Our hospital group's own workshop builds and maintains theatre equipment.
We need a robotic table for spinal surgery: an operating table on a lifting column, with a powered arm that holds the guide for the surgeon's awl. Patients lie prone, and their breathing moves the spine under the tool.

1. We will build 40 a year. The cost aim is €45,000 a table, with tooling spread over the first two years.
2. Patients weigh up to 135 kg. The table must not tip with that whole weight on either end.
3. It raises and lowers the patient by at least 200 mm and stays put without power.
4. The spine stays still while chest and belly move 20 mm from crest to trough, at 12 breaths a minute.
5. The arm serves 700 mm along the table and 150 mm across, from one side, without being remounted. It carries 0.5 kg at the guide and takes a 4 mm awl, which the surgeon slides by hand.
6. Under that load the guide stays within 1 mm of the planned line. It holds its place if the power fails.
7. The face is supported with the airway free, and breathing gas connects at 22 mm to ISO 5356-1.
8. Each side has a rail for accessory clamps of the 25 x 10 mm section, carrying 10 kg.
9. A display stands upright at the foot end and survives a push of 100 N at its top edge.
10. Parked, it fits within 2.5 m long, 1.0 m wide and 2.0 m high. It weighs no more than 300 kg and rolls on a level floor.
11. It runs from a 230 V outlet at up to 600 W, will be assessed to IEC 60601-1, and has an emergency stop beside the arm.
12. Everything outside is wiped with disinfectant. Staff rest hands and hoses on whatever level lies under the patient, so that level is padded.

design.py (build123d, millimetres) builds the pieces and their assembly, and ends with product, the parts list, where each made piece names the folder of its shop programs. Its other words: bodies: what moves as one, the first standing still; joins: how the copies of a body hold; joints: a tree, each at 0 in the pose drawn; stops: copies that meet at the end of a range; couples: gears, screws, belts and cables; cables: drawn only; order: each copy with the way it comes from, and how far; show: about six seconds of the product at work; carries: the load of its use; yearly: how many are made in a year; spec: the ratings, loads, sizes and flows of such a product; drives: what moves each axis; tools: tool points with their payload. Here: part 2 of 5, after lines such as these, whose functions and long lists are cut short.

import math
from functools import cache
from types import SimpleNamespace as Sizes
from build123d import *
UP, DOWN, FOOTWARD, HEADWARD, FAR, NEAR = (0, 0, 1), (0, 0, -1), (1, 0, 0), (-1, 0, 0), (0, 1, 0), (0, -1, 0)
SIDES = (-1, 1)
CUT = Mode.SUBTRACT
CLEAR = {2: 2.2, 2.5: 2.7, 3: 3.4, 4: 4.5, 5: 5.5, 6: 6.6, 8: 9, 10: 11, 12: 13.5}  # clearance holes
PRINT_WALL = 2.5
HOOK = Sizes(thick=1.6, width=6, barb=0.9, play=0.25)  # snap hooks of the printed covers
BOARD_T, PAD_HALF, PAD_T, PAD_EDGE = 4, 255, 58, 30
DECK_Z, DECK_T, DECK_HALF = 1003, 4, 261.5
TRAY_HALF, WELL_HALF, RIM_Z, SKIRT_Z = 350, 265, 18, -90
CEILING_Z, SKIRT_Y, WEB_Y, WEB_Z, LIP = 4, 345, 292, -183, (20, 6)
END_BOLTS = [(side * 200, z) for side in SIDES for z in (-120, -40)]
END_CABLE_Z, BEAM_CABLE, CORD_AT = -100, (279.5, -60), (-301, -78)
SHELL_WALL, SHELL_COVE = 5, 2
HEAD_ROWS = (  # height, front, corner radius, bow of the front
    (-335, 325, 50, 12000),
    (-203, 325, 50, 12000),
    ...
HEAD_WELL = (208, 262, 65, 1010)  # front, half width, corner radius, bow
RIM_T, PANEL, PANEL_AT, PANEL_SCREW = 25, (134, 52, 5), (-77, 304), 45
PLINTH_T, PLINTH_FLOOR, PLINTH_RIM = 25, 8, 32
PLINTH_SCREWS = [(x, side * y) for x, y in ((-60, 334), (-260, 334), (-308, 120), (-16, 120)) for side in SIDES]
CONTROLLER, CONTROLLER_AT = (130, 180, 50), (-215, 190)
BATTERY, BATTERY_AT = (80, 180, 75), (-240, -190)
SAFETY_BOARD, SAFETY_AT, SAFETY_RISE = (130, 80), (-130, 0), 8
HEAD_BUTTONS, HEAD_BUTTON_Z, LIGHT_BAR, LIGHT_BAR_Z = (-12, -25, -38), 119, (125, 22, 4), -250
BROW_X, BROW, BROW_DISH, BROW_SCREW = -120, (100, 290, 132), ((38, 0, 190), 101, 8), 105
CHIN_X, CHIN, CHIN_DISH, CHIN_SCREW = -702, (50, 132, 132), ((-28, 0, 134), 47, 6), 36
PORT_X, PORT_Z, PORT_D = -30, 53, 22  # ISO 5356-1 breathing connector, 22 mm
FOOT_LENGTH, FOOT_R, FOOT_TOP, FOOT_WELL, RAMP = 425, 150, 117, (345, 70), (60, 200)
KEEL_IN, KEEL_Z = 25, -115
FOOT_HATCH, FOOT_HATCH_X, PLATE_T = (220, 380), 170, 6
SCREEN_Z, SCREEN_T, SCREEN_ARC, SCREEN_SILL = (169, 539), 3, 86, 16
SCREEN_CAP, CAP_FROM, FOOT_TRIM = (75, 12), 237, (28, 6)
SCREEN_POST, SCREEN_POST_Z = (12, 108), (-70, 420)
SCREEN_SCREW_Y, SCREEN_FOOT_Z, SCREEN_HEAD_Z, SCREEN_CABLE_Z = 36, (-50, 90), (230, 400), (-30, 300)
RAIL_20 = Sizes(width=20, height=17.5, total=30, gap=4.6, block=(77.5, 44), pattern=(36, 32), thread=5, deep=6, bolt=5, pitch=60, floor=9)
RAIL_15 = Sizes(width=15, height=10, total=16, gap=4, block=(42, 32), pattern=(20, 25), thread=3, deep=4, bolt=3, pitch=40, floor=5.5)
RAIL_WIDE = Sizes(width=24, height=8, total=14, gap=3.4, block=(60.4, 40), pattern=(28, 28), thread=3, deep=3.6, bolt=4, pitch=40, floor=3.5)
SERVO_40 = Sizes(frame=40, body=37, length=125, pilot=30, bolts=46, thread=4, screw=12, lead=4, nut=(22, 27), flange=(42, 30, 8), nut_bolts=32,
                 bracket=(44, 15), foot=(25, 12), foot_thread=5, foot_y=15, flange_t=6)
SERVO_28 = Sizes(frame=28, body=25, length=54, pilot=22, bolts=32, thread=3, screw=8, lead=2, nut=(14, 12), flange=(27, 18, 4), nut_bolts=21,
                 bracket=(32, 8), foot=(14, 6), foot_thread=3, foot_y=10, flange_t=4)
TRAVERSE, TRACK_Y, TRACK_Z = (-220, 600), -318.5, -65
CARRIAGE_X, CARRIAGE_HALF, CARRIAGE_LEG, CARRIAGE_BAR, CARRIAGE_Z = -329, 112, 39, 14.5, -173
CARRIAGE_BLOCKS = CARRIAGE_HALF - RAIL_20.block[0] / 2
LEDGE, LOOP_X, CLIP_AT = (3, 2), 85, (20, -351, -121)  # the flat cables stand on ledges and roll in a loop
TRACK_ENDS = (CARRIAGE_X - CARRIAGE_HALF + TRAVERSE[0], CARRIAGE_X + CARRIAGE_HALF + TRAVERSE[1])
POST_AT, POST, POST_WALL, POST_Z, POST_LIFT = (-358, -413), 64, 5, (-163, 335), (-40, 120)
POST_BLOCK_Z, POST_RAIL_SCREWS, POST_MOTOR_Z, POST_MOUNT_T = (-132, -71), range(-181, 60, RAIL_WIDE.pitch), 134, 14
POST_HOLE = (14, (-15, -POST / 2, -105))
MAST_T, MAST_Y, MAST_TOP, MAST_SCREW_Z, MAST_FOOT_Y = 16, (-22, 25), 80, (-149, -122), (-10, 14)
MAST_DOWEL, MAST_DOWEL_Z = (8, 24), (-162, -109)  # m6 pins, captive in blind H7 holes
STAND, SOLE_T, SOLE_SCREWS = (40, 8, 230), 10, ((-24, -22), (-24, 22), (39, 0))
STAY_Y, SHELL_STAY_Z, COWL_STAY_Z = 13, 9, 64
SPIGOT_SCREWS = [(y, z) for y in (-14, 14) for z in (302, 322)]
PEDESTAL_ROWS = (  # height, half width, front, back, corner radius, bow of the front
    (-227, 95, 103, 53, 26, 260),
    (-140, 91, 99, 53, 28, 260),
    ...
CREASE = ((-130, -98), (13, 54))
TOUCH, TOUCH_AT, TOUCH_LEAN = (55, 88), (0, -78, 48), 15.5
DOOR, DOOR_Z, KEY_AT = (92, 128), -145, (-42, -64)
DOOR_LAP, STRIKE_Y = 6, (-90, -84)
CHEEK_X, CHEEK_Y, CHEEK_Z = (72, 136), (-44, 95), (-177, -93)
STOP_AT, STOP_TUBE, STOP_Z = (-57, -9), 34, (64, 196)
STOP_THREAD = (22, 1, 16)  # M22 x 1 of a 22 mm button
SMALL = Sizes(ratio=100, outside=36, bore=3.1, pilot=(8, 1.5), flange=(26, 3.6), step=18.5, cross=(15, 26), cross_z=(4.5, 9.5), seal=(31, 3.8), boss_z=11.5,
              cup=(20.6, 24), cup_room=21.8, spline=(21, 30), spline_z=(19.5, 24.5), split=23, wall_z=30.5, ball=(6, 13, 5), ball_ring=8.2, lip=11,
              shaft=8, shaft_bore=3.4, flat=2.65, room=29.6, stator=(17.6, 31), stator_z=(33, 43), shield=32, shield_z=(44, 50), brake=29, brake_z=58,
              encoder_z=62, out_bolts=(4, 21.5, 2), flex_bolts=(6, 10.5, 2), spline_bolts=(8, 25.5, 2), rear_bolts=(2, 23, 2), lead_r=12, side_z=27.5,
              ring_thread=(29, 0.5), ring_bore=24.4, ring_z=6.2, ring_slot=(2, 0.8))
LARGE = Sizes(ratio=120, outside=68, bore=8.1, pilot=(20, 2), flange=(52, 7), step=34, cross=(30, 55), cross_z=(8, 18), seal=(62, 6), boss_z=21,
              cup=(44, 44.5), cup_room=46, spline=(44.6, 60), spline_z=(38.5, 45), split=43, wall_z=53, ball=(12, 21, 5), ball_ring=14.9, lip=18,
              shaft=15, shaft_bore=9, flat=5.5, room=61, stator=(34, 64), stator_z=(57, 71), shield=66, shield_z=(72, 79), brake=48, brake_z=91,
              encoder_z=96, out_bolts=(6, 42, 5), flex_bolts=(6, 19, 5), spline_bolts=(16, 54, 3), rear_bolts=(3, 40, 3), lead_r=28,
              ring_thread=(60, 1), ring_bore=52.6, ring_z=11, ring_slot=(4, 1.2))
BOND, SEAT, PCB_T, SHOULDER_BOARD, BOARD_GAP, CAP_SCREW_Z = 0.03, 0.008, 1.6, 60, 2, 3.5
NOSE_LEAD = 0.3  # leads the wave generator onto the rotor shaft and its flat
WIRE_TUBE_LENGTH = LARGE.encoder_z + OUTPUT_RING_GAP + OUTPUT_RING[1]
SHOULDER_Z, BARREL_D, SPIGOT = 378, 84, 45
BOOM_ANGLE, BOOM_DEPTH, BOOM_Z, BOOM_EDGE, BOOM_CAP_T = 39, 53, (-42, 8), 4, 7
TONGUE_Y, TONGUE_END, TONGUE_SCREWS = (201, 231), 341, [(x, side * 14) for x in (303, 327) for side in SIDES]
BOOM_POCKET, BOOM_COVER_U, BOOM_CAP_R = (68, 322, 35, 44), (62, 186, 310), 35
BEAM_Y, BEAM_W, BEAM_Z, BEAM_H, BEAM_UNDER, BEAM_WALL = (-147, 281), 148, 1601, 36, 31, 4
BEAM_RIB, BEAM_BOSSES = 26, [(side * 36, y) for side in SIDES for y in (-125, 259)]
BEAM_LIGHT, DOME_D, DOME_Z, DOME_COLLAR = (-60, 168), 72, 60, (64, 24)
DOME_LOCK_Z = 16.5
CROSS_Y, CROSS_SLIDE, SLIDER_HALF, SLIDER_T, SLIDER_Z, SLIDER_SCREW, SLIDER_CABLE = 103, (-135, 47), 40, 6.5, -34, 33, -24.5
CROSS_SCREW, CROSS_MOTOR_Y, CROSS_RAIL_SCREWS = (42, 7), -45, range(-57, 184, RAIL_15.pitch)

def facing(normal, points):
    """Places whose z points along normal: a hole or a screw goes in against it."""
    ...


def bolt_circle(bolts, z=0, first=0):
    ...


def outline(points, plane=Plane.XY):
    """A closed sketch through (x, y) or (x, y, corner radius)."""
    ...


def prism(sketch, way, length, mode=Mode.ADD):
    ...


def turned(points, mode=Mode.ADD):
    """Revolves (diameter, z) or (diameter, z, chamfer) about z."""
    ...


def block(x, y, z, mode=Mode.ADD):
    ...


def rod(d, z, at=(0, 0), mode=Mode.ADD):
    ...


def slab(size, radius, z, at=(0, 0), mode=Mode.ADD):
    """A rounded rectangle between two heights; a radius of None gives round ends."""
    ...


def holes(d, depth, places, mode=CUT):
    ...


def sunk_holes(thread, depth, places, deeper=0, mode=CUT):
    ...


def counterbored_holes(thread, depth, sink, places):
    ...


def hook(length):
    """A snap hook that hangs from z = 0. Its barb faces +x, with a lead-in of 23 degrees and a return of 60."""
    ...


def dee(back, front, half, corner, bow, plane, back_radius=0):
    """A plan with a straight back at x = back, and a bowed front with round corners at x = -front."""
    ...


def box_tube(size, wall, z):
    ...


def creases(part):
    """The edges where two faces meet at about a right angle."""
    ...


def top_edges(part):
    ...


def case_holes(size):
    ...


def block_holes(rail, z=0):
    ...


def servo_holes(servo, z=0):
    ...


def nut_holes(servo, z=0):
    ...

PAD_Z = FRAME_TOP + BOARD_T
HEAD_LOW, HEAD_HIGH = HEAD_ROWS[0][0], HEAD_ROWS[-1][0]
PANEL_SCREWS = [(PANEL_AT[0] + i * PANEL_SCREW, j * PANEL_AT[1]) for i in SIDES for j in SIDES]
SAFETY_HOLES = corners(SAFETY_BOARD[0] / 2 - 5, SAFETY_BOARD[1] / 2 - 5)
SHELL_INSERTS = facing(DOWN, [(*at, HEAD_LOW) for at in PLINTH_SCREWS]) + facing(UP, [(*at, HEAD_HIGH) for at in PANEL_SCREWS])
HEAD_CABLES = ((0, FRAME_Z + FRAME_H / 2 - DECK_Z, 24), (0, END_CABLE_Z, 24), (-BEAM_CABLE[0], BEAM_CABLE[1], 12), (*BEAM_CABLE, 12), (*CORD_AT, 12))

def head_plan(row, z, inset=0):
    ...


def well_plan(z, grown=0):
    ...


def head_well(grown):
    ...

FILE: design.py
def head_body(wall=0):
    """The head unit's outside, or with a wall the room in it."""
    shift, lean = (1, 0.38, 0.38, -0.41, -1), (0, 0, 0, 0, 0.59)
    with BuildPart() as part:
        loft([head_plan((z, front + wall * k, corner, bow), z + wall * up, wall) for (z, front, corner, bow), up, k in zip(HEAD_ROWS, shift, lean)], ruled=True)
        add(head_well(wall), mode=CUT)
        if wall:
            fillet(creases(part), SHELL_COVE)
    return part.part


def make_head_shell():
    w = SHELL_WALL
    with BuildPart() as part:
        add(head_body())
        add(head_body(w), mode=CUT)
        slab((HEAD_ROWS[0][1] - 2 * PLINTH_RIM, 2 * (TRAY_HALF - PLINTH_RIM)), 25, (HEAD_LOW, HEAD_LOW + w + 1), (-HEAD_ROWS[0][1] / 2, 0), CUT)
        holes(5, w + 1, SHELL_INSERTS)
        holes(10, w + 1, facing(UP, [(PANEL_AT[0], side * PANEL_AT[1], HEAD_HIGH) for side in SIDES]))
        holes(CLEAR[6], w + 1, facing(FOOTWARD, [(0, *at) for at in END_BOLTS]))
        for y, z, d in HEAD_CABLES:
            holes(d, w + 1, facing(FOOTWARD, [(0, y, z)]))
        holes(CLEAR[4], w + 1, facing(UP, [(BROW_X, side * BROW_SCREW) for side in SIDES]))
        holes(PORT_D, w + 1, facing(UP, [(PORT_X, 0)]) + facing(FAR, [(PORT_X, -HEAD_WELL[1], PORT_Z)]))
        holes(6.2, w + 1, facing(NEAR, [(x, -TRAY_HALF, HEAD_BUTTON_Z) for x in HEAD_BUTTONS]))
    return part.part


def make_clamp_plate():
    (y, low), (_, high) = END_BOLTS[-2:]
    with BuildPart() as part:
        slab((40, high - low + 30), 8, (0, PLATE_T), (0, (low + high) / 2))
        holes(6, PLATE_T, facing(DOWN, [(0, low), (0, high)]))
    return part.part


def make_head_rim():
    with BuildPart() as part:
        prism(head_plan(HEAD_ROWS[-1], 0), UP, RIM_T)
        prism(well_plan(0), UP, RIM_T, CUT)
        fillet(top_edges(part), 3)
        for side in SIDES:
            slab(PANEL, 4, (RIM_T - PANEL[2], RIM_T), (PANEL_AT[0], side * PANEL_AT[1]), CUT)
            rod(10, (0, RIM_T), (PANEL_AT[0], side * PANEL_AT[1]), CUT)
        holes(9, 5, facing(UP, [(*at, RIM_T - PANEL[2]) for at in PANEL_SCREWS]))
        holes(CLEAR[4], RIM_T, facing(DOWN, PANEL_SCREWS))
    return part.part


def rim_display():
    with BuildPart() as part:
        slab((PANEL[0] - 0.6, PANEL[1] - 0.6), 4, (0, PANEL[2]))
    return part.part


def rim_keypad():
    top = PANEL[2]
    with BuildPart() as part:
        add(rim_display())
        slab((50, 26), 2, (top - 1, top), (10, 0), CUT)
        for x, y in [(x, y) for x in (-56, -42, -28, 46, 58) for y in (-15, 0, 15)]:
            slab((9, 10), 2, (top, top + 1.2), (x, y))
    return part.part


def make_plinth():
    front = HEAD_ROWS[0][1]
    with BuildPart() as part:
        prism(head_plan(HEAD_ROWS[0], 0, 1), UP, PLINTH_T)
        slab((front - 2 * PLINTH_RIM, 2 * (TRAY_HALF - PLINTH_RIM)), 25, (PLINTH_FLOOR, PLINTH_T), (-front / 2, 0), CUT)
        posts = facing(UP, [(SAFETY_AT[0] + x, SAFETY_AT[1] + y, PLINTH_FLOOR + SAFETY_RISE) for x, y, _ in SAFETY_HOLES])
        holes(8, SAFETY_RISE, posts, Mode.ADD)
        holes(2.3, 11, posts)
        holes(CLEAR[4], PLINTH_T, facing(DOWN, PLINTH_SCREWS))
        for size, at in ((CONTROLLER, CONTROLLER_AT), (BATTERY, BATTERY_AT)):
            holes(CLEAR[4], PLINTH_FLOOR, facing(DOWN, [(at[0] + x, at[1] + y) for x, y, _ in case_holes(size)]))
        for x in (-120, -100, -80, -60):  # vents
            for side in SIDES:
                slab((8, 160), None, (0, PLINTH_FLOOR), (x, side * 200), CUT)
    return part.part


def make_safety_board():
    with BuildPart() as part:
        slab(SAFETY_BOARD, 3, (0, PCB_T))
        holes(3.2, PCB_T, facing(DOWN, SAFETY_HOLES))
    return part.part


def make_light_bar():
    half, drop, thick = LIGHT_BAR
    over = [(half, -drop), (half - 22, 0, 25), (22 - half, 0, 25), (-half, -drop)]
    under = [(7 - half, -drop - 5), (25 - half, -8, 18), (half - 25, -8, 18), (half - 7, -drop - 5)]
    with BuildPart() as part:
        prism(outline(over + under), UP, thick)
    return part.part


def push_button():
    with BuildPart() as part:
        turned([(0, -14), (6, -14, 0.4), (6, 0), (8.5, 0), (8.5, 1.5, 0.5), (0, 1.5)])
    return part.part


def rest_body(size, dish, low, wall=0):
    """A face rest's outside, or with a wall the room in it."""
    with BuildPart() as part:
        slab((size[0] - 2 * wall, size[1] - 2 * wall), None, (low + wall * (low > 0), size[2] - wall))
        chamfer(top_edges(part), 7 - 0.6 * wall)
        if low:
            slab((size[0] - 10 - 2 * wall, size[1] - 22 - 2 * wall), None, (0, low + wall))
        with Locations([dish[0]]):
            Sphere(dish[1] + wall, mode=CUT)
    return part.part


def face_rest(size, dish, low, screw, boss_top):
    with BuildPart() as part:
        add(rest_body(size, dish, low))
        add(rest_body(size, dish, low, PRINT_WALL), mode=CUT)
        for side in SIDES:
            rod(11, (0, boss_top), (0, side * screw))
            block((5.5 * (low > 0) + 1 - size[0] / 2, size[0] / 2 - 1 - 5.5 * (low > 0)), (side * screw - 1.25, side * screw + 1.25), (0, boss_top))
        holes(3.3, 16, facing(DOWN, [(0, side * screw) for side in SIDES]))
    return part.part


def face_pad(size, dish):
    centre, radius, thick = dish
    with BuildPart() as part:
        with Locations([centre]):
            Sphere(radius)
            Sphere(radius - thick, mode=CUT)
        slab(size, None, (0, size[2] + 1), mode=Mode.INTERSECT)
    return part.part


def make_brow_rest():
    return face_rest(BROW, BROW_DISH, 0, BROW_SCREW, 22)


def make_chin_rest():
    return face_rest(CHIN, CHIN_DISH, 45, CHIN_SCREW, 22)


def make_brow_pad():
    return face_pad(BROW, BROW_DISH)


def make_chin_pad():
    return face_pad(CHIN, CHIN_DISH)


def make_hose_port():
    with BuildPart() as part:
        turned([(15, -24), (PORT_D - 0.2, -24, 1), (PORT_D - 0.2, 0), (46, 0), (46, 4, 1.5), (PORT_D + 0.5, 4), (PORT_D, 24, 0.8), (15, 24)])  # cone 1:40
    return part.part


def mask_cup(wall):
    rows = ((0, 34, 0, 14, 14), (3, 58, 8, 24, 21), (8, 84, 18, 40, 33), (10, 108, 24, 47, 38))  # x, z, lean, half length, half width
    with BuildPart() as part:
        for x, z, lean, length, width in rows:
            with BuildSketch(Plane.XY.rotated((0, lean, 0)).shift_origin((0, 0, 0)).moved(Pos(x, 0, z))):
                Ellipse(length - wall + 0.01, width - wall)
        loft()
    return part.part


def breathing_mask():
    with BuildPart() as part:
        with BuildSketch(Plane((-42, 0, 186), x_dir=(-0.53, 0, 0.85), z_dir=(0.85, 0, 0.53))):
            Ellipse(108, 80)
            Ellipse(105.5, 77.5, mode=CUT)
        extrude(amount=4, both=True)
        add(mask_cup(0))
        add(mask_cup(2), mode=CUT)
        rod(27, (8, 35))
        rod(PORT_D, (8, 36), mode=CUT)
    return part.part


# Foot board and display

KEEL_LOW = PAD_Z + PAD_T - DECK_Z
SCREEN_FEET = [(side * SCREEN_SCREW_Y, z) for side in SIDES for z in SCREEN_FOOT_Z]
SCREEN_HEADS = [(side * SCREEN_SCREW_Y, z) for side in SIDES for z in SCREEN_HEAD_Z]


def foot_plan(start, inset, z):
    half, end, radius = TRAY_HALF - inset, FOOT_LENGTH - inset, FOOT_R - inset
    return outline([(start, -half), (end, -half, radius), (end, half, radius), (start, half)], Plane.XY.offset(z))


def foot_well(grown):
    half, end, radius = WELL_HALF + grown, FOOT_WELL[0] + grown, FOOT_WELL[1] + grown
    with BuildPart() as part:
        prism(outline([(-30, -half), (end, -half, radius), (end, half, radius), (-30, half)], Plane.XY.offset(-DECK_T - grown)), UP, 200)
        fillet(part.edges().group_by(Axis.Z)[0], 3 + grown)
    return part.part


def foot_body(wall=0):
    """The foot board's outside, or with a wall the room in it."""
    rows = ((KEEL_LOW + wall, KEEL_IN), (KEEL_Z + 0.41 * wall, KEEL_IN), (SKIRT_Z + 0.41 * wall, 0), (FOOT_TOP - wall, 0))
    with BuildPart() as part:
        loft([foot_plan(wall, inset + wall, z) for z, inset in rows], ruled=True)
        holes(2 * (RAMP[1] + wall), 800, facing(FAR, [(RAMP[0], 400, RIM_Z + RAMP[1])]))
        block((-1, RAMP[0]), (-400, 400), (RIM_Z - wall, 200), CUT)
        add(foot_well(wall), mode=CUT)
        if wall:
            fillet(creases(part), SHELL_COVE)
    return part.part


def make_foot_board():
    w = SHELL_WALL + 1
    with BuildPart() as part:
        add(foot_body())
        add(foot_body(SHELL_WALL), mode=CUT)
        slab(FOOT_HATCH, 25, (-DECK_T - w, 0), (FOOT_HATCH_X, 0), CUT)
        holes(CLEAR[6], w, facing(HEADWARD, [(0, *at) for at in END_BOLTS]) + facing(FOOTWARD, [(FOOT_LENGTH, *at) for at in SCREEN_FEET]))
        holes(12, w, facing(HEADWARD, [(0, *BEAM_CABLE)]) + facing(FOOTWARD, [(FOOT_LENGTH, 0, SCREEN_CABLE_Z[0])]))
    return part.part


def make_screen_plate():
    low, high = SCREEN_FOOT_Z
    with BuildPart() as part:
        slab((2 * SCREEN_SCREW_Y + 24, high - low + 24), 8, (0, PLATE_T), (0, (low + high) / 2))
        holes(6, PLATE_T, facing(DOWN, SCREEN_FEET))
        rod(20, (0, PLATE_T), (0, SCREEN_CABLE_Z[0]), CUT)
    return part.part


def foot_band(inset, width, thick):
    """A flat U that follows the foot board's outline."""
    with BuildPart() as part:
        prism(foot_plan(CAP_FROM, inset, 0), UP, thick)
        prism(foot_plan(CAP_FROM - 1, width, 0), UP, thick, CUT)
    return part.part


def make_foot_trim():
    return foot_band(0, *FOOT_TRIM)


def make_screen_cap():
    return foot_band(0, *SCREEN_CAP)


def make_screen_brow():
    return foot_band(SCREEN_T, *SCREEN_CAP)


def curved_sheet(inset, thick, arc, height):
    straight, x = TRAY_HALF - FOOT_R, FOOT_LENGTH - inset
    block((x - thick, x), (-straight, straight), (0, height))
    for side in SIDES:
        edge = outline([(x - thick, 0), (x, 0), (x, height), (x - thick, height)], Plane.XZ.offset(-side * straight))
        revolve(edge, Axis((FOOT_LENGTH - FOOT_R, side * straight, 0), (0, 0, side)), arc)


def make_screen_back():
    with BuildPart() as part:
        curved_sheet(0, SCREEN_T, SCREEN_ARC, SCREEN_Z[1] - SCREEN_Z[0])
        sunk_holes(3, SCREEN_T, facing(HEADWARD, [(FOOT_LENGTH - SCREEN_T, y, z - SCREEN_Z[0]) for y, z in SCREEN_HEADS]))
        holes(12, SCREEN_T, facing(FOOTWARD, [(FOOT_LENGTH, 0, SCREEN_CABLE_Z[1] - SCREEN_Z[0])]))
    return part.part


def curved_display():
    with BuildPart() as part:
        curved_sheet(SCREEN_T + 0.2, 3, SCREEN_ARC - 3, SCREEN_Z[1] - SCREEN_Z[0] - SCREEN_SILL - SCREEN_CAP[1] - 0.5)
    return part.part


def make_screen_post():
    thick, width = SCREEN_POST
    with BuildPart() as part:
        slab((width, SCREEN_POST_Z[1] - SCREEN_POST_Z[0]), 8, (0, thick), (0, sum(SCREEN_POST_Z) / 2))
        holes(CLEAR[6], thick, facing(DOWN, SCREEN_FEET))
        holes(3, 8, facing(DOWN, SCREEN_HEADS))
        holes(18, thick, facing(DOWN, [(0, z) for z in SCREEN_CABLE_Z]))
    return part.part


# Traverse

CARRIAGE_TOP = CEILING_Z - RAIL_20.total
MAST_X = POST / 2 + RAIL_WIDE.total
MAST_REACH = TRACK_Y - RAIL_20.block[1] / 2 - POST_AT[1]
MAST_ON_CARRIAGE = POST_AT[0] + MAST_X + MAST_T / 2 - CARRIAGE_X
CARRIAGE_SCREWS = [(side * CARRIAGE_BLOCKS + x, y) for side in SIDES for x, y, _ in block_holes(RAIL_20)]
TRACK_MOTOR_X = TRACK_ENDS[1] + SERVO_40.foot[0] + SERVO_40.bracket[1]
TRACK_TAIL_X = TRACK_ENDS[0] - SERVO_40.foot[0] - 8


def screw_bracket(servo, rise):
    """An angle that hangs from a face at y = rise, with its foot toward +z."""
    (width, thick), (length, sole) = servo.bracket, servo.foot
    slab((width, rise + width / 2), 2, (0, thick), (0, (rise - width / 2) / 2))
    slab((width, sole), 2, (thick, thick + length), (0, rise - sole / 2))
    holes(CLEAR[servo.foot_thread], sole, facing(FAR, [(side * servo.foot_y, rise, thick + length / 2) for side in SIDES]))


def motor_seat(servo, thick):
    """Pilot bore and threads for a motor under z = 0; the ball screw goes in through the slot."""
    rod(servo.pilot, (0, thick), mode=CUT)
    block((-servo.screw / 2 - 0.5, servo.screw / 2 + 0.5), (-servo.frame, 0), (0, thick), CUT)
    holes(servo.thread, thick, facing(DOWN, servo_holes(servo)))


def make_motor_bracket():
    with BuildPart() as part:
        screw_bracket(SERVO_40, CEILING_Z - TRACK_Z)
        motor_seat(SERVO_40, SERVO_40.bracket[1])
    return part.part


def make_tail_bracket():
    thick = SERVO_40.bracket[1]
    with BuildPart() as part:
        screw_bracket(SERVO_40, CEILING_Z - TRACK_Z)
        rod(22 + BOND, (0, 8), mode=CUT)  # the 608 bearing floats here as the screw warms
        rod(17, (0, thick), mode=CUT)
    return part.part


def cable_clip():
    reach = TRACK_Y - RAIL_20.block[1] / 2 - CLIP_AT[1]
    with BuildPart() as part:
        block((-6, 6), (-5, reach), (-11, 11))
        block((-6, 6), (-3, 3), (-8, 8), CUT)
    return part.part


def make_carriage():
    half, bar = RAIL_20.block[1] / 2, CARRIAGE_TOP - CARRIAGE_BAR
    side = [(CARRIAGE_HALF, CARRIAGE_TOP), (CARRIAGE_HALF, bar), (CARRIAGE_LEG, bar, 6.5), (CARRIAGE_LEG, CARRIAGE_Z, 3)]
    with BuildPart() as part:
        prism(outline(side + [(-p[0], *p[1:]) for p in reversed(side)], Plane.XZ.offset(half)), FAR, 2 * half)
        holes(CLEAR[5], CARRIAGE_BAR, facing(UP, [(*at, CARRIAGE_TOP) for at in CARRIAGE_SCREWS]))
        holes(SERVO_40.nut[0] + 0.1, 2 * CARRIAGE_LEG, facing(FOOTWARD, [(CARRIAGE_LEG, 0, TRACK_Z)]))
        holes(4, 10, facing(FOOTWARD, [(CARRIAGE_LEG, y, TRACK_Z + z) for y, z, _ in nut_holes(SERVO_40)]))
        counterbored_holes(6, 2 * half, 26, facing(FAR, [(MAST_ON_CARRIAGE, half, z) for z in MAST_SCREW_Z]))
        holes(MAST_DOWEL[0], MAST_DOWEL[1] / 2, facing(NEAR, [(MAST_ON_CARRIAGE, -half, z) for z in MAST_DOWEL_Z]))
    return part.part


# Pedestal and post

SOLE_Z = POST_Z[0] + POST_LIFT[0]
STAND_TOP = SOLE_Z + STAND[2]
POST_BORE = POST - 2 * POST_WALL
POST_BLOCK_SCREWS = [(y, z + x) for z in POST_BLOCK_Z for x, y, _ in block_holes(RAIL_WIDE)]
POST_MOUNT_SCREWS = [Rot(Z=turn) * facing(FOOTWARD, [(POST / 2, 0, POST_MOTOR_Z - POST_MOUNT_T / 2)])[0] for turn in (0, 90, 180)]
TOUCH_PLANE = Plane(TOUCH_AT, x_dir=FOOTWARD, z_dir=(0, -math.cos(math.radians(TOUCH_LEAN)), math.sin(math.radians(TOUCH_LEAN))))
PEDESTAL_LOW, PEDESTAL_TOP = PEDESTAL_ROWS[0][0], PEDESTAL_ROWS[-1][0]
STAY_SEAT = MAST_X + MAST_T + 4
STAY_SCREWS = [(side * STAY_Y, z) for z in (SHELL_STAY_Z, COWL_STAY_Z) for side in SIDES]
DOOR_ROOT = -PEDESTAL_ROWS[0][2] - 5
KEY_Y = -91


def make_mast():
    front, back = MAST_Y
    with BuildPart() as part:
        prism(outline([(front, SOLE_Z), (back, SOLE_Z), (back, CARRIAGE_Z + 2, 8), (MAST_REACH, CARRIAGE_Z + 2), (MAST_REACH, SKIRT_Z - 10), (back, SKIRT_Z - 10, 20),
                       (back, MAST_TOP, 4), (front, MAST_TOP, 4)]), UP, MAST_T)
        holes(RAIL_WIDE.bolt, 9, facing(DOWN, [(0, z) for z in POST_RAIL_SCREWS]))
        holes(4, 9, facing(UP, [(*at, MAST_T) for at in STAY_SCREWS]))
        holes(6, 14, facing(FOOTWARD, [(MAST_REACH, z, MAST_T / 2) for z in MAST_SCREW_Z]) + facing(NEAR, [(y, SOLE_Z, MAST_T / 2) for y in MAST_FOOT_Y]))
        holes(MAST_DOWEL[0], MAST_DOWEL[1] / 2 + 3, facing(FOOTWARD, [(MAST_REACH, z, MAST_T / 2) for z in MAST_DOWEL_Z]))
    return part.part


def make_sole_plate():
    half = POST / 2 + 2
    with BuildPart() as part:
        slab((half + MAST_X + MAST_T, 2 * half), 6, (-SOLE_T, 0), ((MAST_X + MAST_T - half) / 2, 0))
        holes(CLEAR[4], SOLE_T, facing(UP, nut_holes(SERVO_40)))
        holes(CLEAR[6], SOLE_T, facing(UP, [(MAST_X + MAST_T / 2, y) for y in MAST_FOOT_Y]))
        holes(4, SOLE_T, facing(UP, SOLE_SCREWS))
    return part.part


def make_nut_stand():
    d, wall, length = STAND
    with BuildPart() as part:
        rod(d, (0, length))
        rod(d - 2 * wall, (0, length), mode=CUT)
        holes(4, 11, facing(DOWN, nut_holes(SERVO_40)) + facing(UP, nut_holes(SERVO_40, length)))
    return part.part


def make_post():
    with BuildPart() as part:
        box_tube((POST, POST), POST_WALL, POST_Z)
        holes(CLEAR[3], POST_WALL, facing(FOOTWARD, [(POST / 2, *at) for at in POST_BLOCK_SCREWS]))
        holes(8, POST_WALL, facing(HEADWARD, [(-POST / 2, *at) for at in POST_BLOCK_SCREWS]))  # for the driver
        sunk_holes(4, POST_WALL, POST_MOUNT_SCREWS)
        sunk_holes(5, POST_WALL, facing(FOOTWARD, [(POST / 2, *at) for at in SPIGOT_SCREWS]))
        holes(POST_HOLE[0], POST_WALL, facing(NEAR, [POST_HOLE[1]]))
    return part.part


def make_motor_mount():
    side = POST_BORE - 0.4
    with BuildPart() as part:
        slab((side, side), 5, (0, POST_MOUNT_T))
        motor_seat(SERVO_40, POST_MOUNT_T)
        holes(4, 8, [Rot(Z=turn) * facing(FOOTWARD, [(side / 2, 0, POST_MOUNT_T / 2)])[0] for turn in (0, 90, 180)])
    return part.part


@cache
def pedestal_body(wall=0):
    """The pedestal's outside, or with a wall the room in it."""
    plans = []
    for z, half, front, back, corner, bow in PEDESTAL_ROWS:
        plane = Plane((0, 0, z + wall * ((z == PEDESTAL_LOW) - (z == PEDESTAL_TOP))), x_dir=FAR, z_dir=UP)
        plans.append(dee(back - wall, front - wall, half - wall, corner - wall, bow - wall, plane, 0.8 * corner - wall + 2))
    with BuildPart() as part:
        loft(plans)
    return part.part


def above_crease(gap, mode):
    (front, low), (back, high) = CREASE
    prism(outline([(front, low + gap), (back, high + gap), (80, high + gap), (80, 250), (front, 250)], Plane.YZ.offset(-150)), FOOTWARD, 300, mode)


def door_prism(grown, mode):
    with BuildSketch(Plane.XZ.offset(60)) as sketch, Locations([(0, DOOR_Z)]):
        RectangleRounded(DOOR[0] + 2 * grown, DOOR[1] + 2 * grown, 9 + grown)
    extrude(sketch.sketch, amount=60, mode=mode)


def door_skin(grown, thick, proud):
    with BuildPart() as part:
        add(pedestal_body(-proud))
        door_prism(grown, Mode.INTERSECT)
        add(pedestal_body(thick), mode=CUT)
    return part.part


def stay(z):
    """A boss from the pedestal's wall to the mast."""
    with BuildPart() as part:
        block((MAST_X + MAST_T, 100), (-STAY_Y - 7, STAY_Y + 7), (z - 8, z + 7))
        add(pedestal_body(1), mode=Mode.INTERSECT)
    return part.part


def stay_holes(z):
    counterbored_holes(4, 101 - MAST_X - MAST_T, 100 - STAY_SEAT, facing(FOOTWARD, [(100, side * STAY_Y, z) for side in SIDES]))


def door_strikes():
    with BuildPart() as part:
        for side, y in zip(SIDES, STRIKE_Y):
            edge = DOOR_Z + side * (DOOR[1] / 2 - DOOR_LAP)
            block((-8, 8), (DOOR_ROOT, y), (edge, edge + side * 3))
        add(pedestal_body(2), mode=Mode.INTERSECT)
    return part.part


def door_hooks():
    with BuildPart() as part:
        for side, y in zip(SIDES, STRIKE_Y):
            root = Plane((0, DOOR_ROOT, DOOR_Z + side * (DOOR[1] / 2 - DOOR_LAP - HOOK.play)), x_dir=(0, 0, side), z_dir=NEAR)
            add(root * hook(y - DOOR_ROOT))
        add(pedestal_body(0.6), mode=Mode.INTERSECT)
    return part.part


def make_pedestal_shell():
    seat = SOLE_Z - SOLE_T
    with BuildPart() as part:
        add(pedestal_body())
        add(pedestal_body(PRINT_WALL), mode=CUT)
        above_crease(0, CUT)
        add(door_skin(0.8, 1.4, 1), mode=CUT)
        door_prism(-DOOR_LAP, CUT)
        add(door_strikes())
        add(stay(SHELL_STAY_Z))
        stay_holes(SHELL_STAY_Z)
        block((MAST_X - 14, MAST_X + MAST_T + 2), (36, 70), (CARRIAGE_Z, 100), CUT)  # for the mast and the cable
        holes(14, seat - PEDESTAL_LOW - 1, facing(UP, [(*at, seat) for at in SOLE_SCREWS]), Mode.ADD)
        counterbored_holes(4, 30, seat - PEDESTAL_LOW - 4, facing(DOWN, [(*at, PEDESTAL_LOW) for at in SOLE_SCREWS]))
        holes(14, 5, facing(NEAR, [(KEY_AT[0], KEY_Y + 2, KEY_AT[1])]), Mode.ADD)
        for d, depth in ((9.5, 8), (6.5, 16)):
            holes(d, depth, facing(NEAR, [(KEY_AT[0], KEY_Y - 6, KEY_AT[1])]))
    return part.part


def make_pedestal_door():
    with BuildPart() as part:
        add(door_skin(0, 1.3, 0))
        add(door_hooks())
    return part.part


def stop_boss():
    with BuildPart() as part:
        rod(STOP_TUBE + 6, (STOP_Z[0] - 3, PEDESTAL_TOP), STOP_AT)
        add(pedestal_body(1), mode=Mode.INTERSECT)
    return part.part


def touch_oval(grown, depth, mode):
    with BuildSketch(TOUCH_PLANE) as sketch:
        Ellipse(TOUCH[0] + grown, TOUCH[1] + grown)
    extrude(sketch.sketch, amount=-depth, mode=mode)


def make_pedestal_cowl():
    with BuildPart() as part:
        add(pedestal_body())
        touch_oval(5, 22, Mode.ADD)
        add(pedestal_body(PRINT_WALL), mode=CUT)
        above_crease(0.3, Mode.INTERSECT)
        add(stop_boss())
        add(stay(COWL_STAY_Z))
        touch_oval(0.3, 3, CUT)
        touch_oval(-6, 24, CUT)
        slab((POST + 2, POST + 2), 9, (100, PEDESTAL_TOP + 1), mode=CUT)
        rod(STOP_TUBE + 0.3, STOP_Z, STOP_AT, CUT)
        rod(10, (STOP_Z[0] - 4, STOP_Z[0]), STOP_AT, CUT)
        stay_holes(COWL_STAY_Z)
    return part.part


def touch_screen():
    with BuildPart() as part:
        with BuildSketch():
            Ellipse(*TOUCH)
        extrude(amount=-3)
        block((-26, 26), (-50, 50), (-9, -3))
    return part.part


def key_switch():
    with BuildPart() as part:
        turned([(0, -16), (6, -16, 0.4), (6, -2), (9, -2), (9, 0, 0.6), (0, 0)])
    return part.part


def cheek_body(wall):
    (inner, outer), (front, back) = CHEEK_X, CHEEK_Y
    with BuildPart() as part:
        prism(outline([(inner + wall, front + wall), (outer - 16, front + wall, 8), (outer - wall, front + 16, 8), (outer - wall, back - wall, 4), (inner + wall, back - wall)],
                      Plane.XY.offset(CHEEK_Z[0] + wall)), UP, CHEEK_Z[1] - CHEEK_Z[0] - 2 * wall)
    return part.part


def make_foot_cheek():
    outer, top = CHEEK_X[1], CHEEK_Z[1]
    with BuildPart() as part:
        add(cheek_body(0))
        block((CHEEK_X[0], outer + 1), (CHEEK_Y[0] - 1, CHEEK_Y[1] + 1), (top - 12, top - 11), CUT)  # seam
        add(cheek_body(0.8))
        add(cheek_body(PRINT_WALL), mode=CUT)
        add(pedestal_body(-0.12), mode=CUT)
        holes(2.5, PRINT_WALL + 1, facing(FOOTWARD, [(outer, 84 - 6 * k - 3 * row, CHEEK_Z[0] + 10 + 6 * row) for k in range(8) for row in range(3)]))  # grille
    return part.part


def make_head_cheek():
    with BuildPart() as part:
        add(make_foot_cheek())
        mirror(about=Plane.YZ, mode=Mode.REPLACE)
    return part.part


def make_stop_tube():
    length, (thread, pitch, depth) = STOP_Z[1] - STOP_Z[0], STOP_THREAD
    with BuildPart() as part:
        rod(STOP_TUBE, (0, length))
        rod(thread - pitch, (0, length), mode=CUT)
        rod(thread, (length - depth, length), mode=CUT)
    return part.part


def stop_button():
    with BuildPart() as part:
        turned([(0, -40), (20, -40), (20, -14), (STOP_THREAD[0], -14), (STOP_THREAD[0], 0), (35, 0), (35, 5), (30, 5), (30, 7), (37, 7), (37, 13, 2), (0, 13)])
    return part.part


# Joint cartridges: the output faces +z


def spline_holes(kit, depth):
    return bolt_circle(kit.spline_bolts, -depth, 180 / kit.spline_bolts[0])


def lead_at(kit):
    """Where the motor's leads pass back to the drive."""
    return (0, kit.lead_r)


def output_hub(kit):
    (pilot, proud), (across, thick), seat = kit.pilot, kit.flange, kit.cross[0] + 0.01
    with BuildPart() as part:
        turned([(kit.bore, proud), (pilot, proud, 0.3), (pilot, 0), (across, 0, 0.3), (across, -thick, 0.5), (kit.step, -thick), (kit.step, -kit.cross_z[0]),
                (seat, -kit.cross_z[0]), (seat, -kit.cross_z[1], 0.3), (kit.bore, -kit.cross_z[1])])
        holes(kit.out_bolts[2], thick, facing(UP, bolt_circle(kit.out_bolts, 0, 30)))
        holes(kit.flex_bolts[2], 2 * kit.flex_bolts[2] + 1, facing(DOWN, bolt_circle(kit.flex_bolts, -kit.cross_z[1])))
    return part.part

def gear_housing(kit):
    back, (seal, seal_z), seat = 0.2 - kit.split, kit.seal, kit.cross[1] + BOND
    thread, run_out = kit.ring_thread[0], kit.ring_z + 2 * kit.ring_thread[1]
    with BuildPart() as part:
        turned([(seal, -1, 0.3), (kit.outside, -1, 0.5), (kit.outside, back, 0.3), (kit.spline[1], back, 0.3), (kit.spline[1], -kit.spline_z[0]), (kit.cup_room, -kit.spline_z[0]),
                (kit.cup_room, -kit.cross_z[1]), (seat, -kit.cross_z[1]), (seat, -run_out, 0.3), (thread, -run_out), (thread, -seal_z), (seal, -seal_z)])
        holes(kit.spline_bolts[2], 2.5 * kit.spline_bolts[2] + 1, facing(DOWN, spline_holes(kit, kit.spline_z[0])))
    return part.part


def pressing_ring(kit):
    """Screws in behind the seal, and clamps the output bearing's outer ring against its shoulder; four slots take the spanner."""
    (thread, pitch), (width, depth), front, sleeve = kit.ring_thread, kit.ring_slot, -kit.seal[1], kit.cross[1] + 0.2
    with BuildPart() as part:
        turned([(kit.ring_bore, front), (thread, front), (thread, -kit.ring_z, 0.7 * pitch), (sleeve, -kit.ring_z), (sleeve, -kit.cross_z[0]), (kit.ring_bore, -kit.cross_z[0])])
        with Locations([(0, 0, front)]), PolarLocations(0, 2, angular_range=180):
            Box(thread + 2, width, 2 * depth, mode=CUT)
    return part.part


def motor_room(kit, back):
    """The bores of a motor housing: spline pilot, bearing seat, stator seat and shield seat."""
    seat = kit.ball[2] - kit.wall_z
    turned([(0, -kit.split), (kit.spline[1], -kit.split), (kit.spline[1], -kit.spline_z[1]), (kit.lip, -kit.spline_z[1]), (kit.lip, seat), (kit.ball[1] - SEAT, seat),
            (kit.ball[1] - SEAT, -kit.wall_z), (kit.room, -kit.wall_z), (kit.room, -kit.stator_z[0]), (kit.stator[1], -kit.stator_z[0]), (kit.stator[1], -kit.shield_z[0]),
            (kit.shield, -kit.shield_z[0]), (kit.shield, 0.5 - back), (kit.shield + 1, -back), (0, -back)], CUT)
    holes(CLEAR[kit.spline_bolts[2]], kit.wall_z - kit.spline_z[1], facing(DOWN, spline_holes(kit, kit.wall_z)))


def shaft_flats(kit):
    """The flats that drive the wave generator, and the brake's and the encoder's discs."""
    return (-kit.spline_z[0], -kit.cup[1]), (0.5 - kit.encoder_z, -brake_span(kit)[0])


def flatted_bore(kit):
    """A bonded slip fit on an end of the rotor shaft."""
    with BuildPart() as part:
        rod(kit.ball[0] + 0.04, (-kit.encoder_z, 0))
        block((-kit.shaft, kit.shaft), (kit.flat + 0.02, kit.shaft), (-kit.encoder_z, 0), CUT)
    return part.part


def rotor_shaft(kit):
    journal, nose, tail = kit.ball[0] + SEAT, -kit.spline_z[0], 0.5 - kit.encoder_z
    with BuildPart() as part:
        turned([(kit.shaft_bore, nose), (journal, nose, NOSE_LEAD), (journal, -kit.wall_z), (kit.shaft, -kit.wall_z), (kit.shaft, -kit.shield_z[0]), (journal, -kit.shield_z[0]),
                (journal, tail, 0.3), (kit.shaft_bore, tail)])
        for span in shaft_flats(kit):
            block((-journal, journal), (kit.flat, journal), span, CUT)
        chamfer(part.edges().filter_by(Axis.X).sort_by(Axis.Z)[-1], NOSE_LEAD)
    return part.part


def end_shield(kit):
    """Slips over the rear bearing's outer ring and is bonded to it, so that no press force passes through the balls."""
    (front, back), seat, bore = kit.shield_z, kit.shield_z[0] + kit.ball[2], kit.ball[1] + BOND
    with BuildPart() as part:
        turned([(bore, -front, 0.3), (kit.shield - BOND, -front, 0.4), (kit.shield - BOND, -back, 0.3), (kit.lip, -back), (kit.lip, -seat), (bore, -seat)])
        holes(kit.rear_bolts[2], back - front, facing(DOWN, bolt_circle(kit.rear_bolts, -back)))
        rod(kit.rear_bolts[2] + 1.2, (-back, -front), lead_at(kit), CUT)
    return part.part


def lead_bush(kit):
    hole, span = kit.rear_bolts[2] + 1.2, [-z for z in kit.shield_z]
    with BuildPart() as part:
        rod(hole - 0.1, span, lead_at(kit))
        rod(hole - 0.6, span, lead_at(kit), CUT)
    return part.part


def make_small_hub():
    return output_hub(SMALL)


def make_large_hub():
    return output_hub(LARGE)


def make_small_gear_housing():
    return gear_housing(SMALL)


def make_large_gear_housing():
    return gear_housing(LARGE)


def make_small_pressing_ring():
    return pressing_ring(SMALL)


def make_large_pressing_ring():
    return pressing_ring(LARGE)


def make_small_shaft():
    return rotor_shaft(SMALL)


def make_large_shaft():
    return rotor_shaft(LARGE)


def make_small_shield():
    return end_shield(SMALL)


def make_large_shield():
    return end_shield(LARGE)


def side_places(radius):
    return [at for side in SIDES for at in facing((0, side, 0), [(0, side * radius, -SMALL.side_z)])]


def make_motor_housing():
    kit = SMALL
    with BuildPart() as part:
        turned([(0, -kit.split), (kit.outside, -kit.split, 0.3), (kit.outside, -kit.shield_z[1], 0.5), (0, -kit.shield_z[1])])
        motor_room(kit, kit.shield_z[1])
        holes(3, 6, side_places(kit.outside / 2))
    return part.part


def make_wire_tube():
    with BuildPart() as part:
        rod(8, (-WIRE_TUBE_LENGTH, 0))
        rod(7, (-WIRE_TUBE_LENGTH, 0), mode=CUT)
    return part.part


def make_shoulder_board():
    with BuildPart() as part:
        rod(SHOULDER_BOARD, (0, PCB_T))
        rod(10, (0, PCB_T), mode=CUT)
        holes(10, PCB_T, facing(DOWN, [(0, side * (SHOULDER_BOARD / 2 - 1)) for side in SIDES]))
        holes(3.2, PCB_T, facing(DOWN, bolt_circle(LARGE.rear_bolts)))
    return part.part


def cross_ring(kit, outer):
    (front, back), race = kit.cross_z, sum(kit.cross) / 2 - 2 + 0.08 * outer
    middle, roller, face = (front + back) / 2, (back - front) / 4, kit.cross[outer]
    with BuildPart() as part:
        turned([(face, -front), (race, -front), (race, roller - middle), (race + 2 * roller, -middle), (race, -roller - middle), (race, -back), (face, -back)])
    return part.part


def lip_seal(kit):
    outside, back = kit.seal[0] + 0.2, kit.seal[1]
    with BuildPart() as part:
        turned([(outside, -1), (outside, -back), (outside - 1.5, -back), (outside - 1.5, -2), (kit.flange[0], -3), (kit.flange[0], -2), (kit.flange[0] + 1.5, -1)])
    return part.part


def flexspline(kit):
    (cup, end), boss, face = kit.cup, kit.cross[0] + 2.6, kit.cross_z[1]
    with BuildPart() as part:
        turned([(kit.bore + 0.5, -face), (boss, -face), (boss, 0.5 - kit.boss_z), (cup, 0.5 - kit.boss_z), (cup, -end), (cup - 0.8, -end), (cup - 0.8, -kit.boss_z), (kit.bore + 0.5, -kit.boss_z)])
        holes(CLEAR[kit.flex_bolts[2]], kit.boss_z - face, facing(UP, bolt_circle(kit.flex_bolts, -face)))
    return part.part


def circular_spline(kit):
    front, back = kit.spline_z
    with BuildPart() as part:
        turned([(kit.spline[0], -front), (kit.spline[1] - 0.02, -front, 0.3), (kit.spline[1] - 0.02, -back, 0.3), (kit.spline[0], -back)])
        holes(CLEAR[kit.spline_bolts[2]], back - front, facing(UP, spline_holes(kit, front)))
    return part.part


def wave_generator(kit):
    front, back, outside = -kit.spline_z[0], -kit.cup[1], kit.cup[0] - 0.9
    with BuildPart() as part:
        turned([(0, front), (0.7 * outside, front), (0.7 * outside, front - 1), (0.9 * outside, front - 1), (0.9 * outside, front), (outside, front),
                (outside, back), (0, back)])
        add(flatted_bore(kit), mode=CUT)
    return part.part


def stator(kit):
    (bore, outside), (front, back) = kit.stator, kit.stator_z
    with BuildPart() as part:
        turned([(bore, -front - 2), (bore + 2, -front), (outside - 0.06, -front), (outside - 0.06, -back, 1), (bore + 2, -back), (bore, 2 - back)])
    return part.part


def rotor(kit):
    with BuildPart() as part:
        rod(kit.stator[0] - 0.6, (-kit.stator_z[1] + 1, -kit.stator_z[0] - 1))
        rod(kit.shaft + 0.04, (-kit.stator_z[1], 0), mode=CUT)
    return part.part


def rear_unit(kit, span, disc):
    """The standing part of a brake or an encoder, round its disc."""
    rod(kit.brake, (-span[1], -span[0]))
    rod(kit.ball[0] + 1, (-span[1], -span[0]), mode=CUT)
    rod(disc_size(kit) + 0.6, (-disc[1] - 0.2, 0.2 - disc[0]), mode=CUT)
    holes(CLEAR[kit.rear_bolts[2]], span[1] - span[0], facing(UP, bolt_circle(kit.rear_bolts, -span[0])))
    rod(kit.rear_bolts[2] + 1.2, (-span[1], -span[0]), lead_at(kit), CUT)


def disc_size(kit):
    return kit.rear_bolts[1] - 2 * kit.rear_bolts[2] - 1


def brake_span(kit):
    return (kit.shield_z[1] + 1.2, kit.shield_z[1] + 3.7)


def encoder_span(kit):
    return (kit.brake_z + 1, kit.brake_z + 2.8)


def brake(kit):
    with BuildPart() as part:
        rear_unit(kit, (kit.shield_z[1], kit.brake_z), brake_span(kit))
    return part.part


def encoder(kit):
    with BuildPart() as part:
        rear_unit(kit, (kit.brake_z, kit.encoder_z), encoder_span(kit))
    return part.part


def shaft_disc(kit, span):
    with BuildPart() as part:
        rod(disc_size(kit), (-span[1], -span[0]))
        add(flatted_bore(kit), mode=CUT)
    return part.part


def miniature_drive():
    back = -SMALL.encoder_z - PCB_T
    with BuildPart() as part:
        rear = (back, -SMALL.encoder_z)
        rod(SMALL.brake + 1, rear)
        rod(5, rear, mode=CUT)
        rod(3.2, rear, lead_at(SMALL), CUT)
        holes(CLEAR[2], PCB_T, facing(DOWN, bolt_circle(SMALL.rear_bolts, back)))
        block((-5, 5), (-12, -7), (back - 3, back))  # bus socket
        block((-4, 4), (4, 9), (back - 1.2, back))
    return part.part


# Shoulder and boom: x across the table, y up, z along the shoulder's axis

SHOULDER_BACK, CAP_SCREW_R = LARGE.split + POST, BARREL_D / 2 - 0.4
BOOM_MID = sum(BOOM_Z) / 2
BOOM_X = POST_AT[0] + POST / 2 + LARGE.split + BOOM_MID
BOOM_CABLE_Y = sum(TONGUE_Y) / 2


def along_boom(u, v=0, z=0):
    a = math.radians(BOOM_ANGLE)
    return (u * math.cos(a) - v * math.sin(a), u * math.sin(a) + v * math.cos(a), z)


BOOM_COVER_SCREWS = [along_boom(u, side * 21, BOOM_Z[1]) for u in BOOM_COVER_U for side in SIDES]
BOOM_CAP_SCREWS = [along_boom(0, side * BOOM_CAP_R) for side in SIDES]


def make_shoulder_housing():
    neck, side = POST_Z[1] - SHOULDER_Z, POST_BORE - 0.3
    middle = -LARGE.split - POST / 2
    with BuildPart() as part:
        with BuildSketch(Plane.XY.offset(-SHOULDER_BACK)) as sketch:
            Circle(BARREL_D / 2)
            Rectangle(POST, -neck, align=(Align.CENTER, Align.MAX))
            fillet([v for v in sketch.vertices() if abs(abs(v.X) - POST / 2) < 0.01 and v.Y > neck + 1], 10)
        extrude(amount=POST)
        with BuildSketch(Plane((0, neck, middle), x_dir=FOOTWARD, z_dir=NEAR)):
            RectangleRounded(side, side, 5)
        extrude(amount=SPIGOT)
        motor_room(LARGE, SHOULDER_BACK)
        holes(5, 10, facing(UP, [(y, z - SHOULDER_Z, middle + side / 2) for y, z in SPIGOT_SCREWS]))
        holes(14, SPIGOT + 14, facing(NEAR, [(0, neck - SPIGOT, -LARGE.brake_z)]))
        holes(3, 10, facing(FOOTWARD, [(BARREL_D / 2, 0, CAP_SCREW_Z - SHOULDER_BACK)]))
    return part.part


def make_shoulder_cap():
    with BuildPart() as part:
        turned([(0, 4), (LARGE.shield - 5, 4), (LARGE.shield - 5, -3), (LARGE.shield - 0.2, -3, 0.6), (LARGE.shield - 0.2, 0), (BARREL_D, 0), (BARREL_D, 7, 2),
                (58.3, 7), (58.3, 5.5), (53.7, 5.5), (53.7, 7), (0, 7)])
        block((LARGE.shield / 2 - 2.7, LARGE.shield / 2 - 0.5), (-4, 4), (-CAP_SCREW_Z - 3, 0))
        holes(3.4, 2, facing(FOOTWARD, [(CAP_SCREW_R - 8, 0, -CAP_SCREW_Z)]))
    return part.part


def make_boom():
    a, half, (low, high) = math.radians(BOOM_ANGLE), BOOM_DEPTH / 2, TONGUE_Y
    knee, crest = (low + half / math.cos(a)) / math.tan(a), (high - half / math.cos(a)) / math.tan(a)
    start, end, width, depth = BOOM_POCKET
    with BuildPart() as part:
        with BuildSketch(Plane.XY.offset(BOOM_Z[0])) as sketch:
            add(outline([along_boom(0, -half)[:2], (knee, low, 12), (TONGUE_END, low), (TONGUE_END, high), (crest, high, 8), along_boom(0, half)[:2]]))
            Circle(BARREL_D / 2)
            fillet([v for v in sketch.vertices() if abs(math.hypot(v.X, v.Y) - BARREL_D / 2) < 0.01 and v.X + v.Y > 20 and abs(v.Y) > 0.01], 12)
        extrude(amount=BOOM_Z[1] - BOOM_Z[0])
        fillet(part.edges().group_by(Axis.Z)[0], BOOM_EDGE)
        rod(LARGE.outside + 2, (BOOM_Z[0], 0), mode=CUT)
        rod(LARGE.pilot[0] + 0.05, (0, BOOM_Z[1]), mode=CUT)
        with BuildSketch(Plane.XY.offset(BOOM_Z[1])):
            SlotCenterPoint(along_boom((start + end) / 2)[:2], along_boom(end)[:2], width)
        extrude(amount=-depth, mode=CUT)
        with BuildSketch(Plane.XY.offset(BOOM_Z[1])):
            SlotCenterPoint(along_boom(start / 2)[:2], along_boom(start)[:2], 8)
        extrude(amount=-6, mode=CUT)
        holes(CLEAR[5], BOOM_Z[1], [Rot(Z=BOOM_ANGLE) * at for at in facing(DOWN, bolt_circle(LARGE.out_bolts, 0, 30))])
        holes(3, 6, facing(UP, BOOM_COVER_SCREWS + [(x, y, BOOM_Z[1]) for x, y, _ in BOOM_CAP_SCREWS]))
        holes(CLEAR[6], high - low, facing(NEAR, [(x, low, BOOM_MID + z) for x, z in TONGUE_SCREWS]))
        slab((66, 8), None, (BOOM_Z[1] - 6, BOOM_Z[1]), (TONGUE_END - 60, BOOM_CABLE_Y), CUT)
    return part.part


def make_boom_cover():
    end, width = BOOM_POCKET[1], BOOM_DEPTH - 3
    with BuildPart() as part:
        with BuildSketch(Plane.XY.rotated((0, 0, BOOM_ANGLE))):
            with Locations([(end / 2, 0)]):
                SlotCenterToCenter(end, width)
            Circle(BARREL_D / 2 + 0.3, mode=CUT)
        extrude(amount=1.5)
        holes(CLEAR[3], 1.5, facing(DOWN, [at[:2] for at in BOOM_COVER_SCREWS]))
    return part.part


def make_boom_cap():
    with BuildPart() as part:
        turned([(0, BOOM_CAP_T - 1.5), (60, BOOM_CAP_T - 1.5), (60, 0), (BARREL_D, 0), (BARREL_D, BOOM_CAP_T, 2), (0, BOOM_CAP_T)])
        sunk_holes(3, BOOM_CAP_T, facing(UP, [(x, y, BOOM_CAP_T) for x, y, _ in BOOM_CAP_SCREWS]))
    return part.part


# The beam: x along the table from the boom's middle, y across, z from its seam

BEAM_LENGTH, BEAM_MID, DOME_Y = BEAM_Y[1] - BEAM_Y[0], sum(BEAM_Y) / 2, BEAM_Y[1] - BEAM_W / 2
BEAM_STOPS = (CROSS_Y - SLIDER_HALF + CROSS_SLIDE[0], CROSS_Y + SLIDER_HALF + CROSS_SLIDE[1])
BEAM_SEAT = DECK_Z + SHOULDER_Z + TONGUE_Y[1] - BEAM_Z
BEAM_TONGUE_SCREWS = [(z, POST_AT[1] + x) for x, z in TONGUE_SCREWS]
CROSS_FOOT_SCREWS = [(CROSS_SCREW[0] + side * SERVO_28.foot_y, CROSS_MOTOR_Y + SERVO_28.bracket[1] + SERVO_28.foot[0] / 2) for side in SIDES]
DOME_SCREWS, DOME_LOCK_R = [(side * 14, DOME_Y) for side in SIDES], DOME_COLLAR[0] / 2 - 0.2
SLIDER_TOP, SLIDER_EAR = BEAM_RIB - RAIL_15.total, 25
NOTCH = BOOM_Z[1] - BOOM_Z[0] + 1


def beam_room(inset, z, pads):
    """The pocket in the beam or its cover, less the screw bosses and the pads (x, y, length, width)."""
    with BuildSketch(Plane.XY.offset(z)) as sketch:
        with Locations([(0, BEAM_MID)]):
            SlotOverall(BEAM_LENGTH - 2 * inset, BEAM_W - 2 * inset, rotation=90)
        for x, y in BEAM_BOSSES:
            with Locations([(0, y + math.copysign(20, y))]):
                RectangleRounded(2 * abs(x) + 30, 52, 3, mode=CUT)
        for x, y, length, width in pads:
            with Locations([(x, y)]):
                RectangleRounded(length, width, 2, mode=CUT)
        offset(amount=-4.2, kind=Kind.INTERSECTION)
        offset(amount=4.2)
    return sketch.sketch


def make_beam():
    ceiling, (low, high) = BEAM_H - BEAM_WALL, BEAM_STOPS
    far_pad, near_pad = (0, high + 50, 44, 100), (0, low - 50, NOTCH, 100)
    with BuildPart() as part:
        slab((BEAM_W, BEAM_LENGTH), None, (0, BEAM_H), (0, BEAM_MID))
        fillet(top_edges(part), 6)
        prism(beam_room(BEAM_WALL, 0, [far_pad]), UP, BEAM_SEAT, CUT)
        prism(beam_room(BEAM_WALL, 0, [far_pad, near_pad]), UP, BEAM_RIB, CUT)
        prism(beam_room(BEAM_WALL, 0, [far_pad, near_pad, (0, BEAM_MID, 32, BEAM_LENGTH), (40, CROSS_FOOT_SCREWS[0][1], 80, 30)]), UP, ceiling, CUT)
        block((-NOTCH / 2, NOTCH / 2), (BEAM_Y[0] - 1, low), (0, BEAM_SEAT), CUT)
        slab((4.2, BEAM_LIGHT[1] - BEAM_LIGHT[0] + 0.2), None, (BEAM_H - 1, BEAM_H), (0, sum(BEAM_LIGHT) / 2), CUT)
        holes(6, 14, facing(DOWN, [(*at, BEAM_SEAT) for at in BEAM_TONGUE_SCREWS]))
        holes(3, 5.5, facing(DOWN, [(0, y, BEAM_RIB) for y in CROSS_RAIL_SCREWS] + [(*at, BEAM_RIB) for at in CROSS_FOOT_SCREWS]))
        holes(3, 9, facing(DOWN, BEAM_BOSSES))
        counterbored_holes(4, BEAM_H, 24, facing(DOWN, DOME_SCREWS))
        rod(8, (0, BEAM_H), (0, DOME_Y), CUT)
    return part.part


def make_beam_cover():
    floor = 3 - BEAM_UNDER
    with BuildPart() as part:
        slab((BEAM_W, BEAM_LENGTH), None, (-BEAM_UNDER, 0), (0, BEAM_MID))
        fillet(part.edges().group_by(Axis.Z)[0], 12)
        prism(beam_room(BEAM_WALL, 0, []), DOWN, -floor - 7, CUT)
        prism(beam_room(BEAM_WALL + 7, 0, []), DOWN, -floor, CUT)
        slab((NOTCH + 4, 100), 5, (-BEAM_UNDER, 0), (0, BEAM_Y[0] - 15), CUT)
        slab((NOTCH + 4, 100), 5, (floor, 0), (0, BEAM_Y[0] + 10), CUT)
        slab((20, BEAM_STOPS[1] - BEAM_STOPS[0] + 8), 5, (-BEAM_UNDER, 0), (0, sum(BEAM_STOPS) / 2), CUT)
        counterbored_holes(3, BEAM_UNDER, BEAM_UNDER - 10, facing(DOWN, [(*at, -BEAM_UNDER) for at in BEAM_BOSSES]))
    return part.part


def make_dome_collar():
    d, high = DOME_COLLAR
    with BuildPart() as part:
        turned([(10, 0), (d, 0), (d, 7), (d - 2, 7), (d - 2, 8.5), (d, 8.5), (d, high, 4), (42, high, 0.5), (42, 12), (10, 12)])
        holes(4, 12, facing(DOWN, [(x, 0) for x, _ in DOME_SCREWS]))
        holes(3, 12, facing(FAR, [(0, d / 2, DOME_LOCK_Z)]))
    return part.part


def make_dome():
    with BuildPart() as part:
        with Locations([(0, 0, DOME_Z)]):
            Sphere(DOME_D / 2)
        rod(41.7, (12, DOME_Z))
        with Locations([(0, 0, DOME_Z)]):
            Sphere(DOME_D / 2 - 2, mode=CUT)
        rod(37, (0, DOME_Z), mode=CUT)
        holes(3.4, 2, facing(FAR, [(0, DOME_LOCK_R - 10, DOME_LOCK_Z)]))
    return part.part


def tracker():
    with BuildPart() as part:
        turned([(0, -10), (10, -10, 0.8), (10, 0), (22, 0), (22, 30), (34, 36), (34, 58, 8), (0, 58)])
    return part.part


def make_cross_bracket():
    with BuildPart() as part:
        screw_bracket(SERVO_28, BEAM_RIB - CROSS_SCREW[1])
        motor_seat(SERVO_28, SERVO_28.bracket[1])
    return part.part
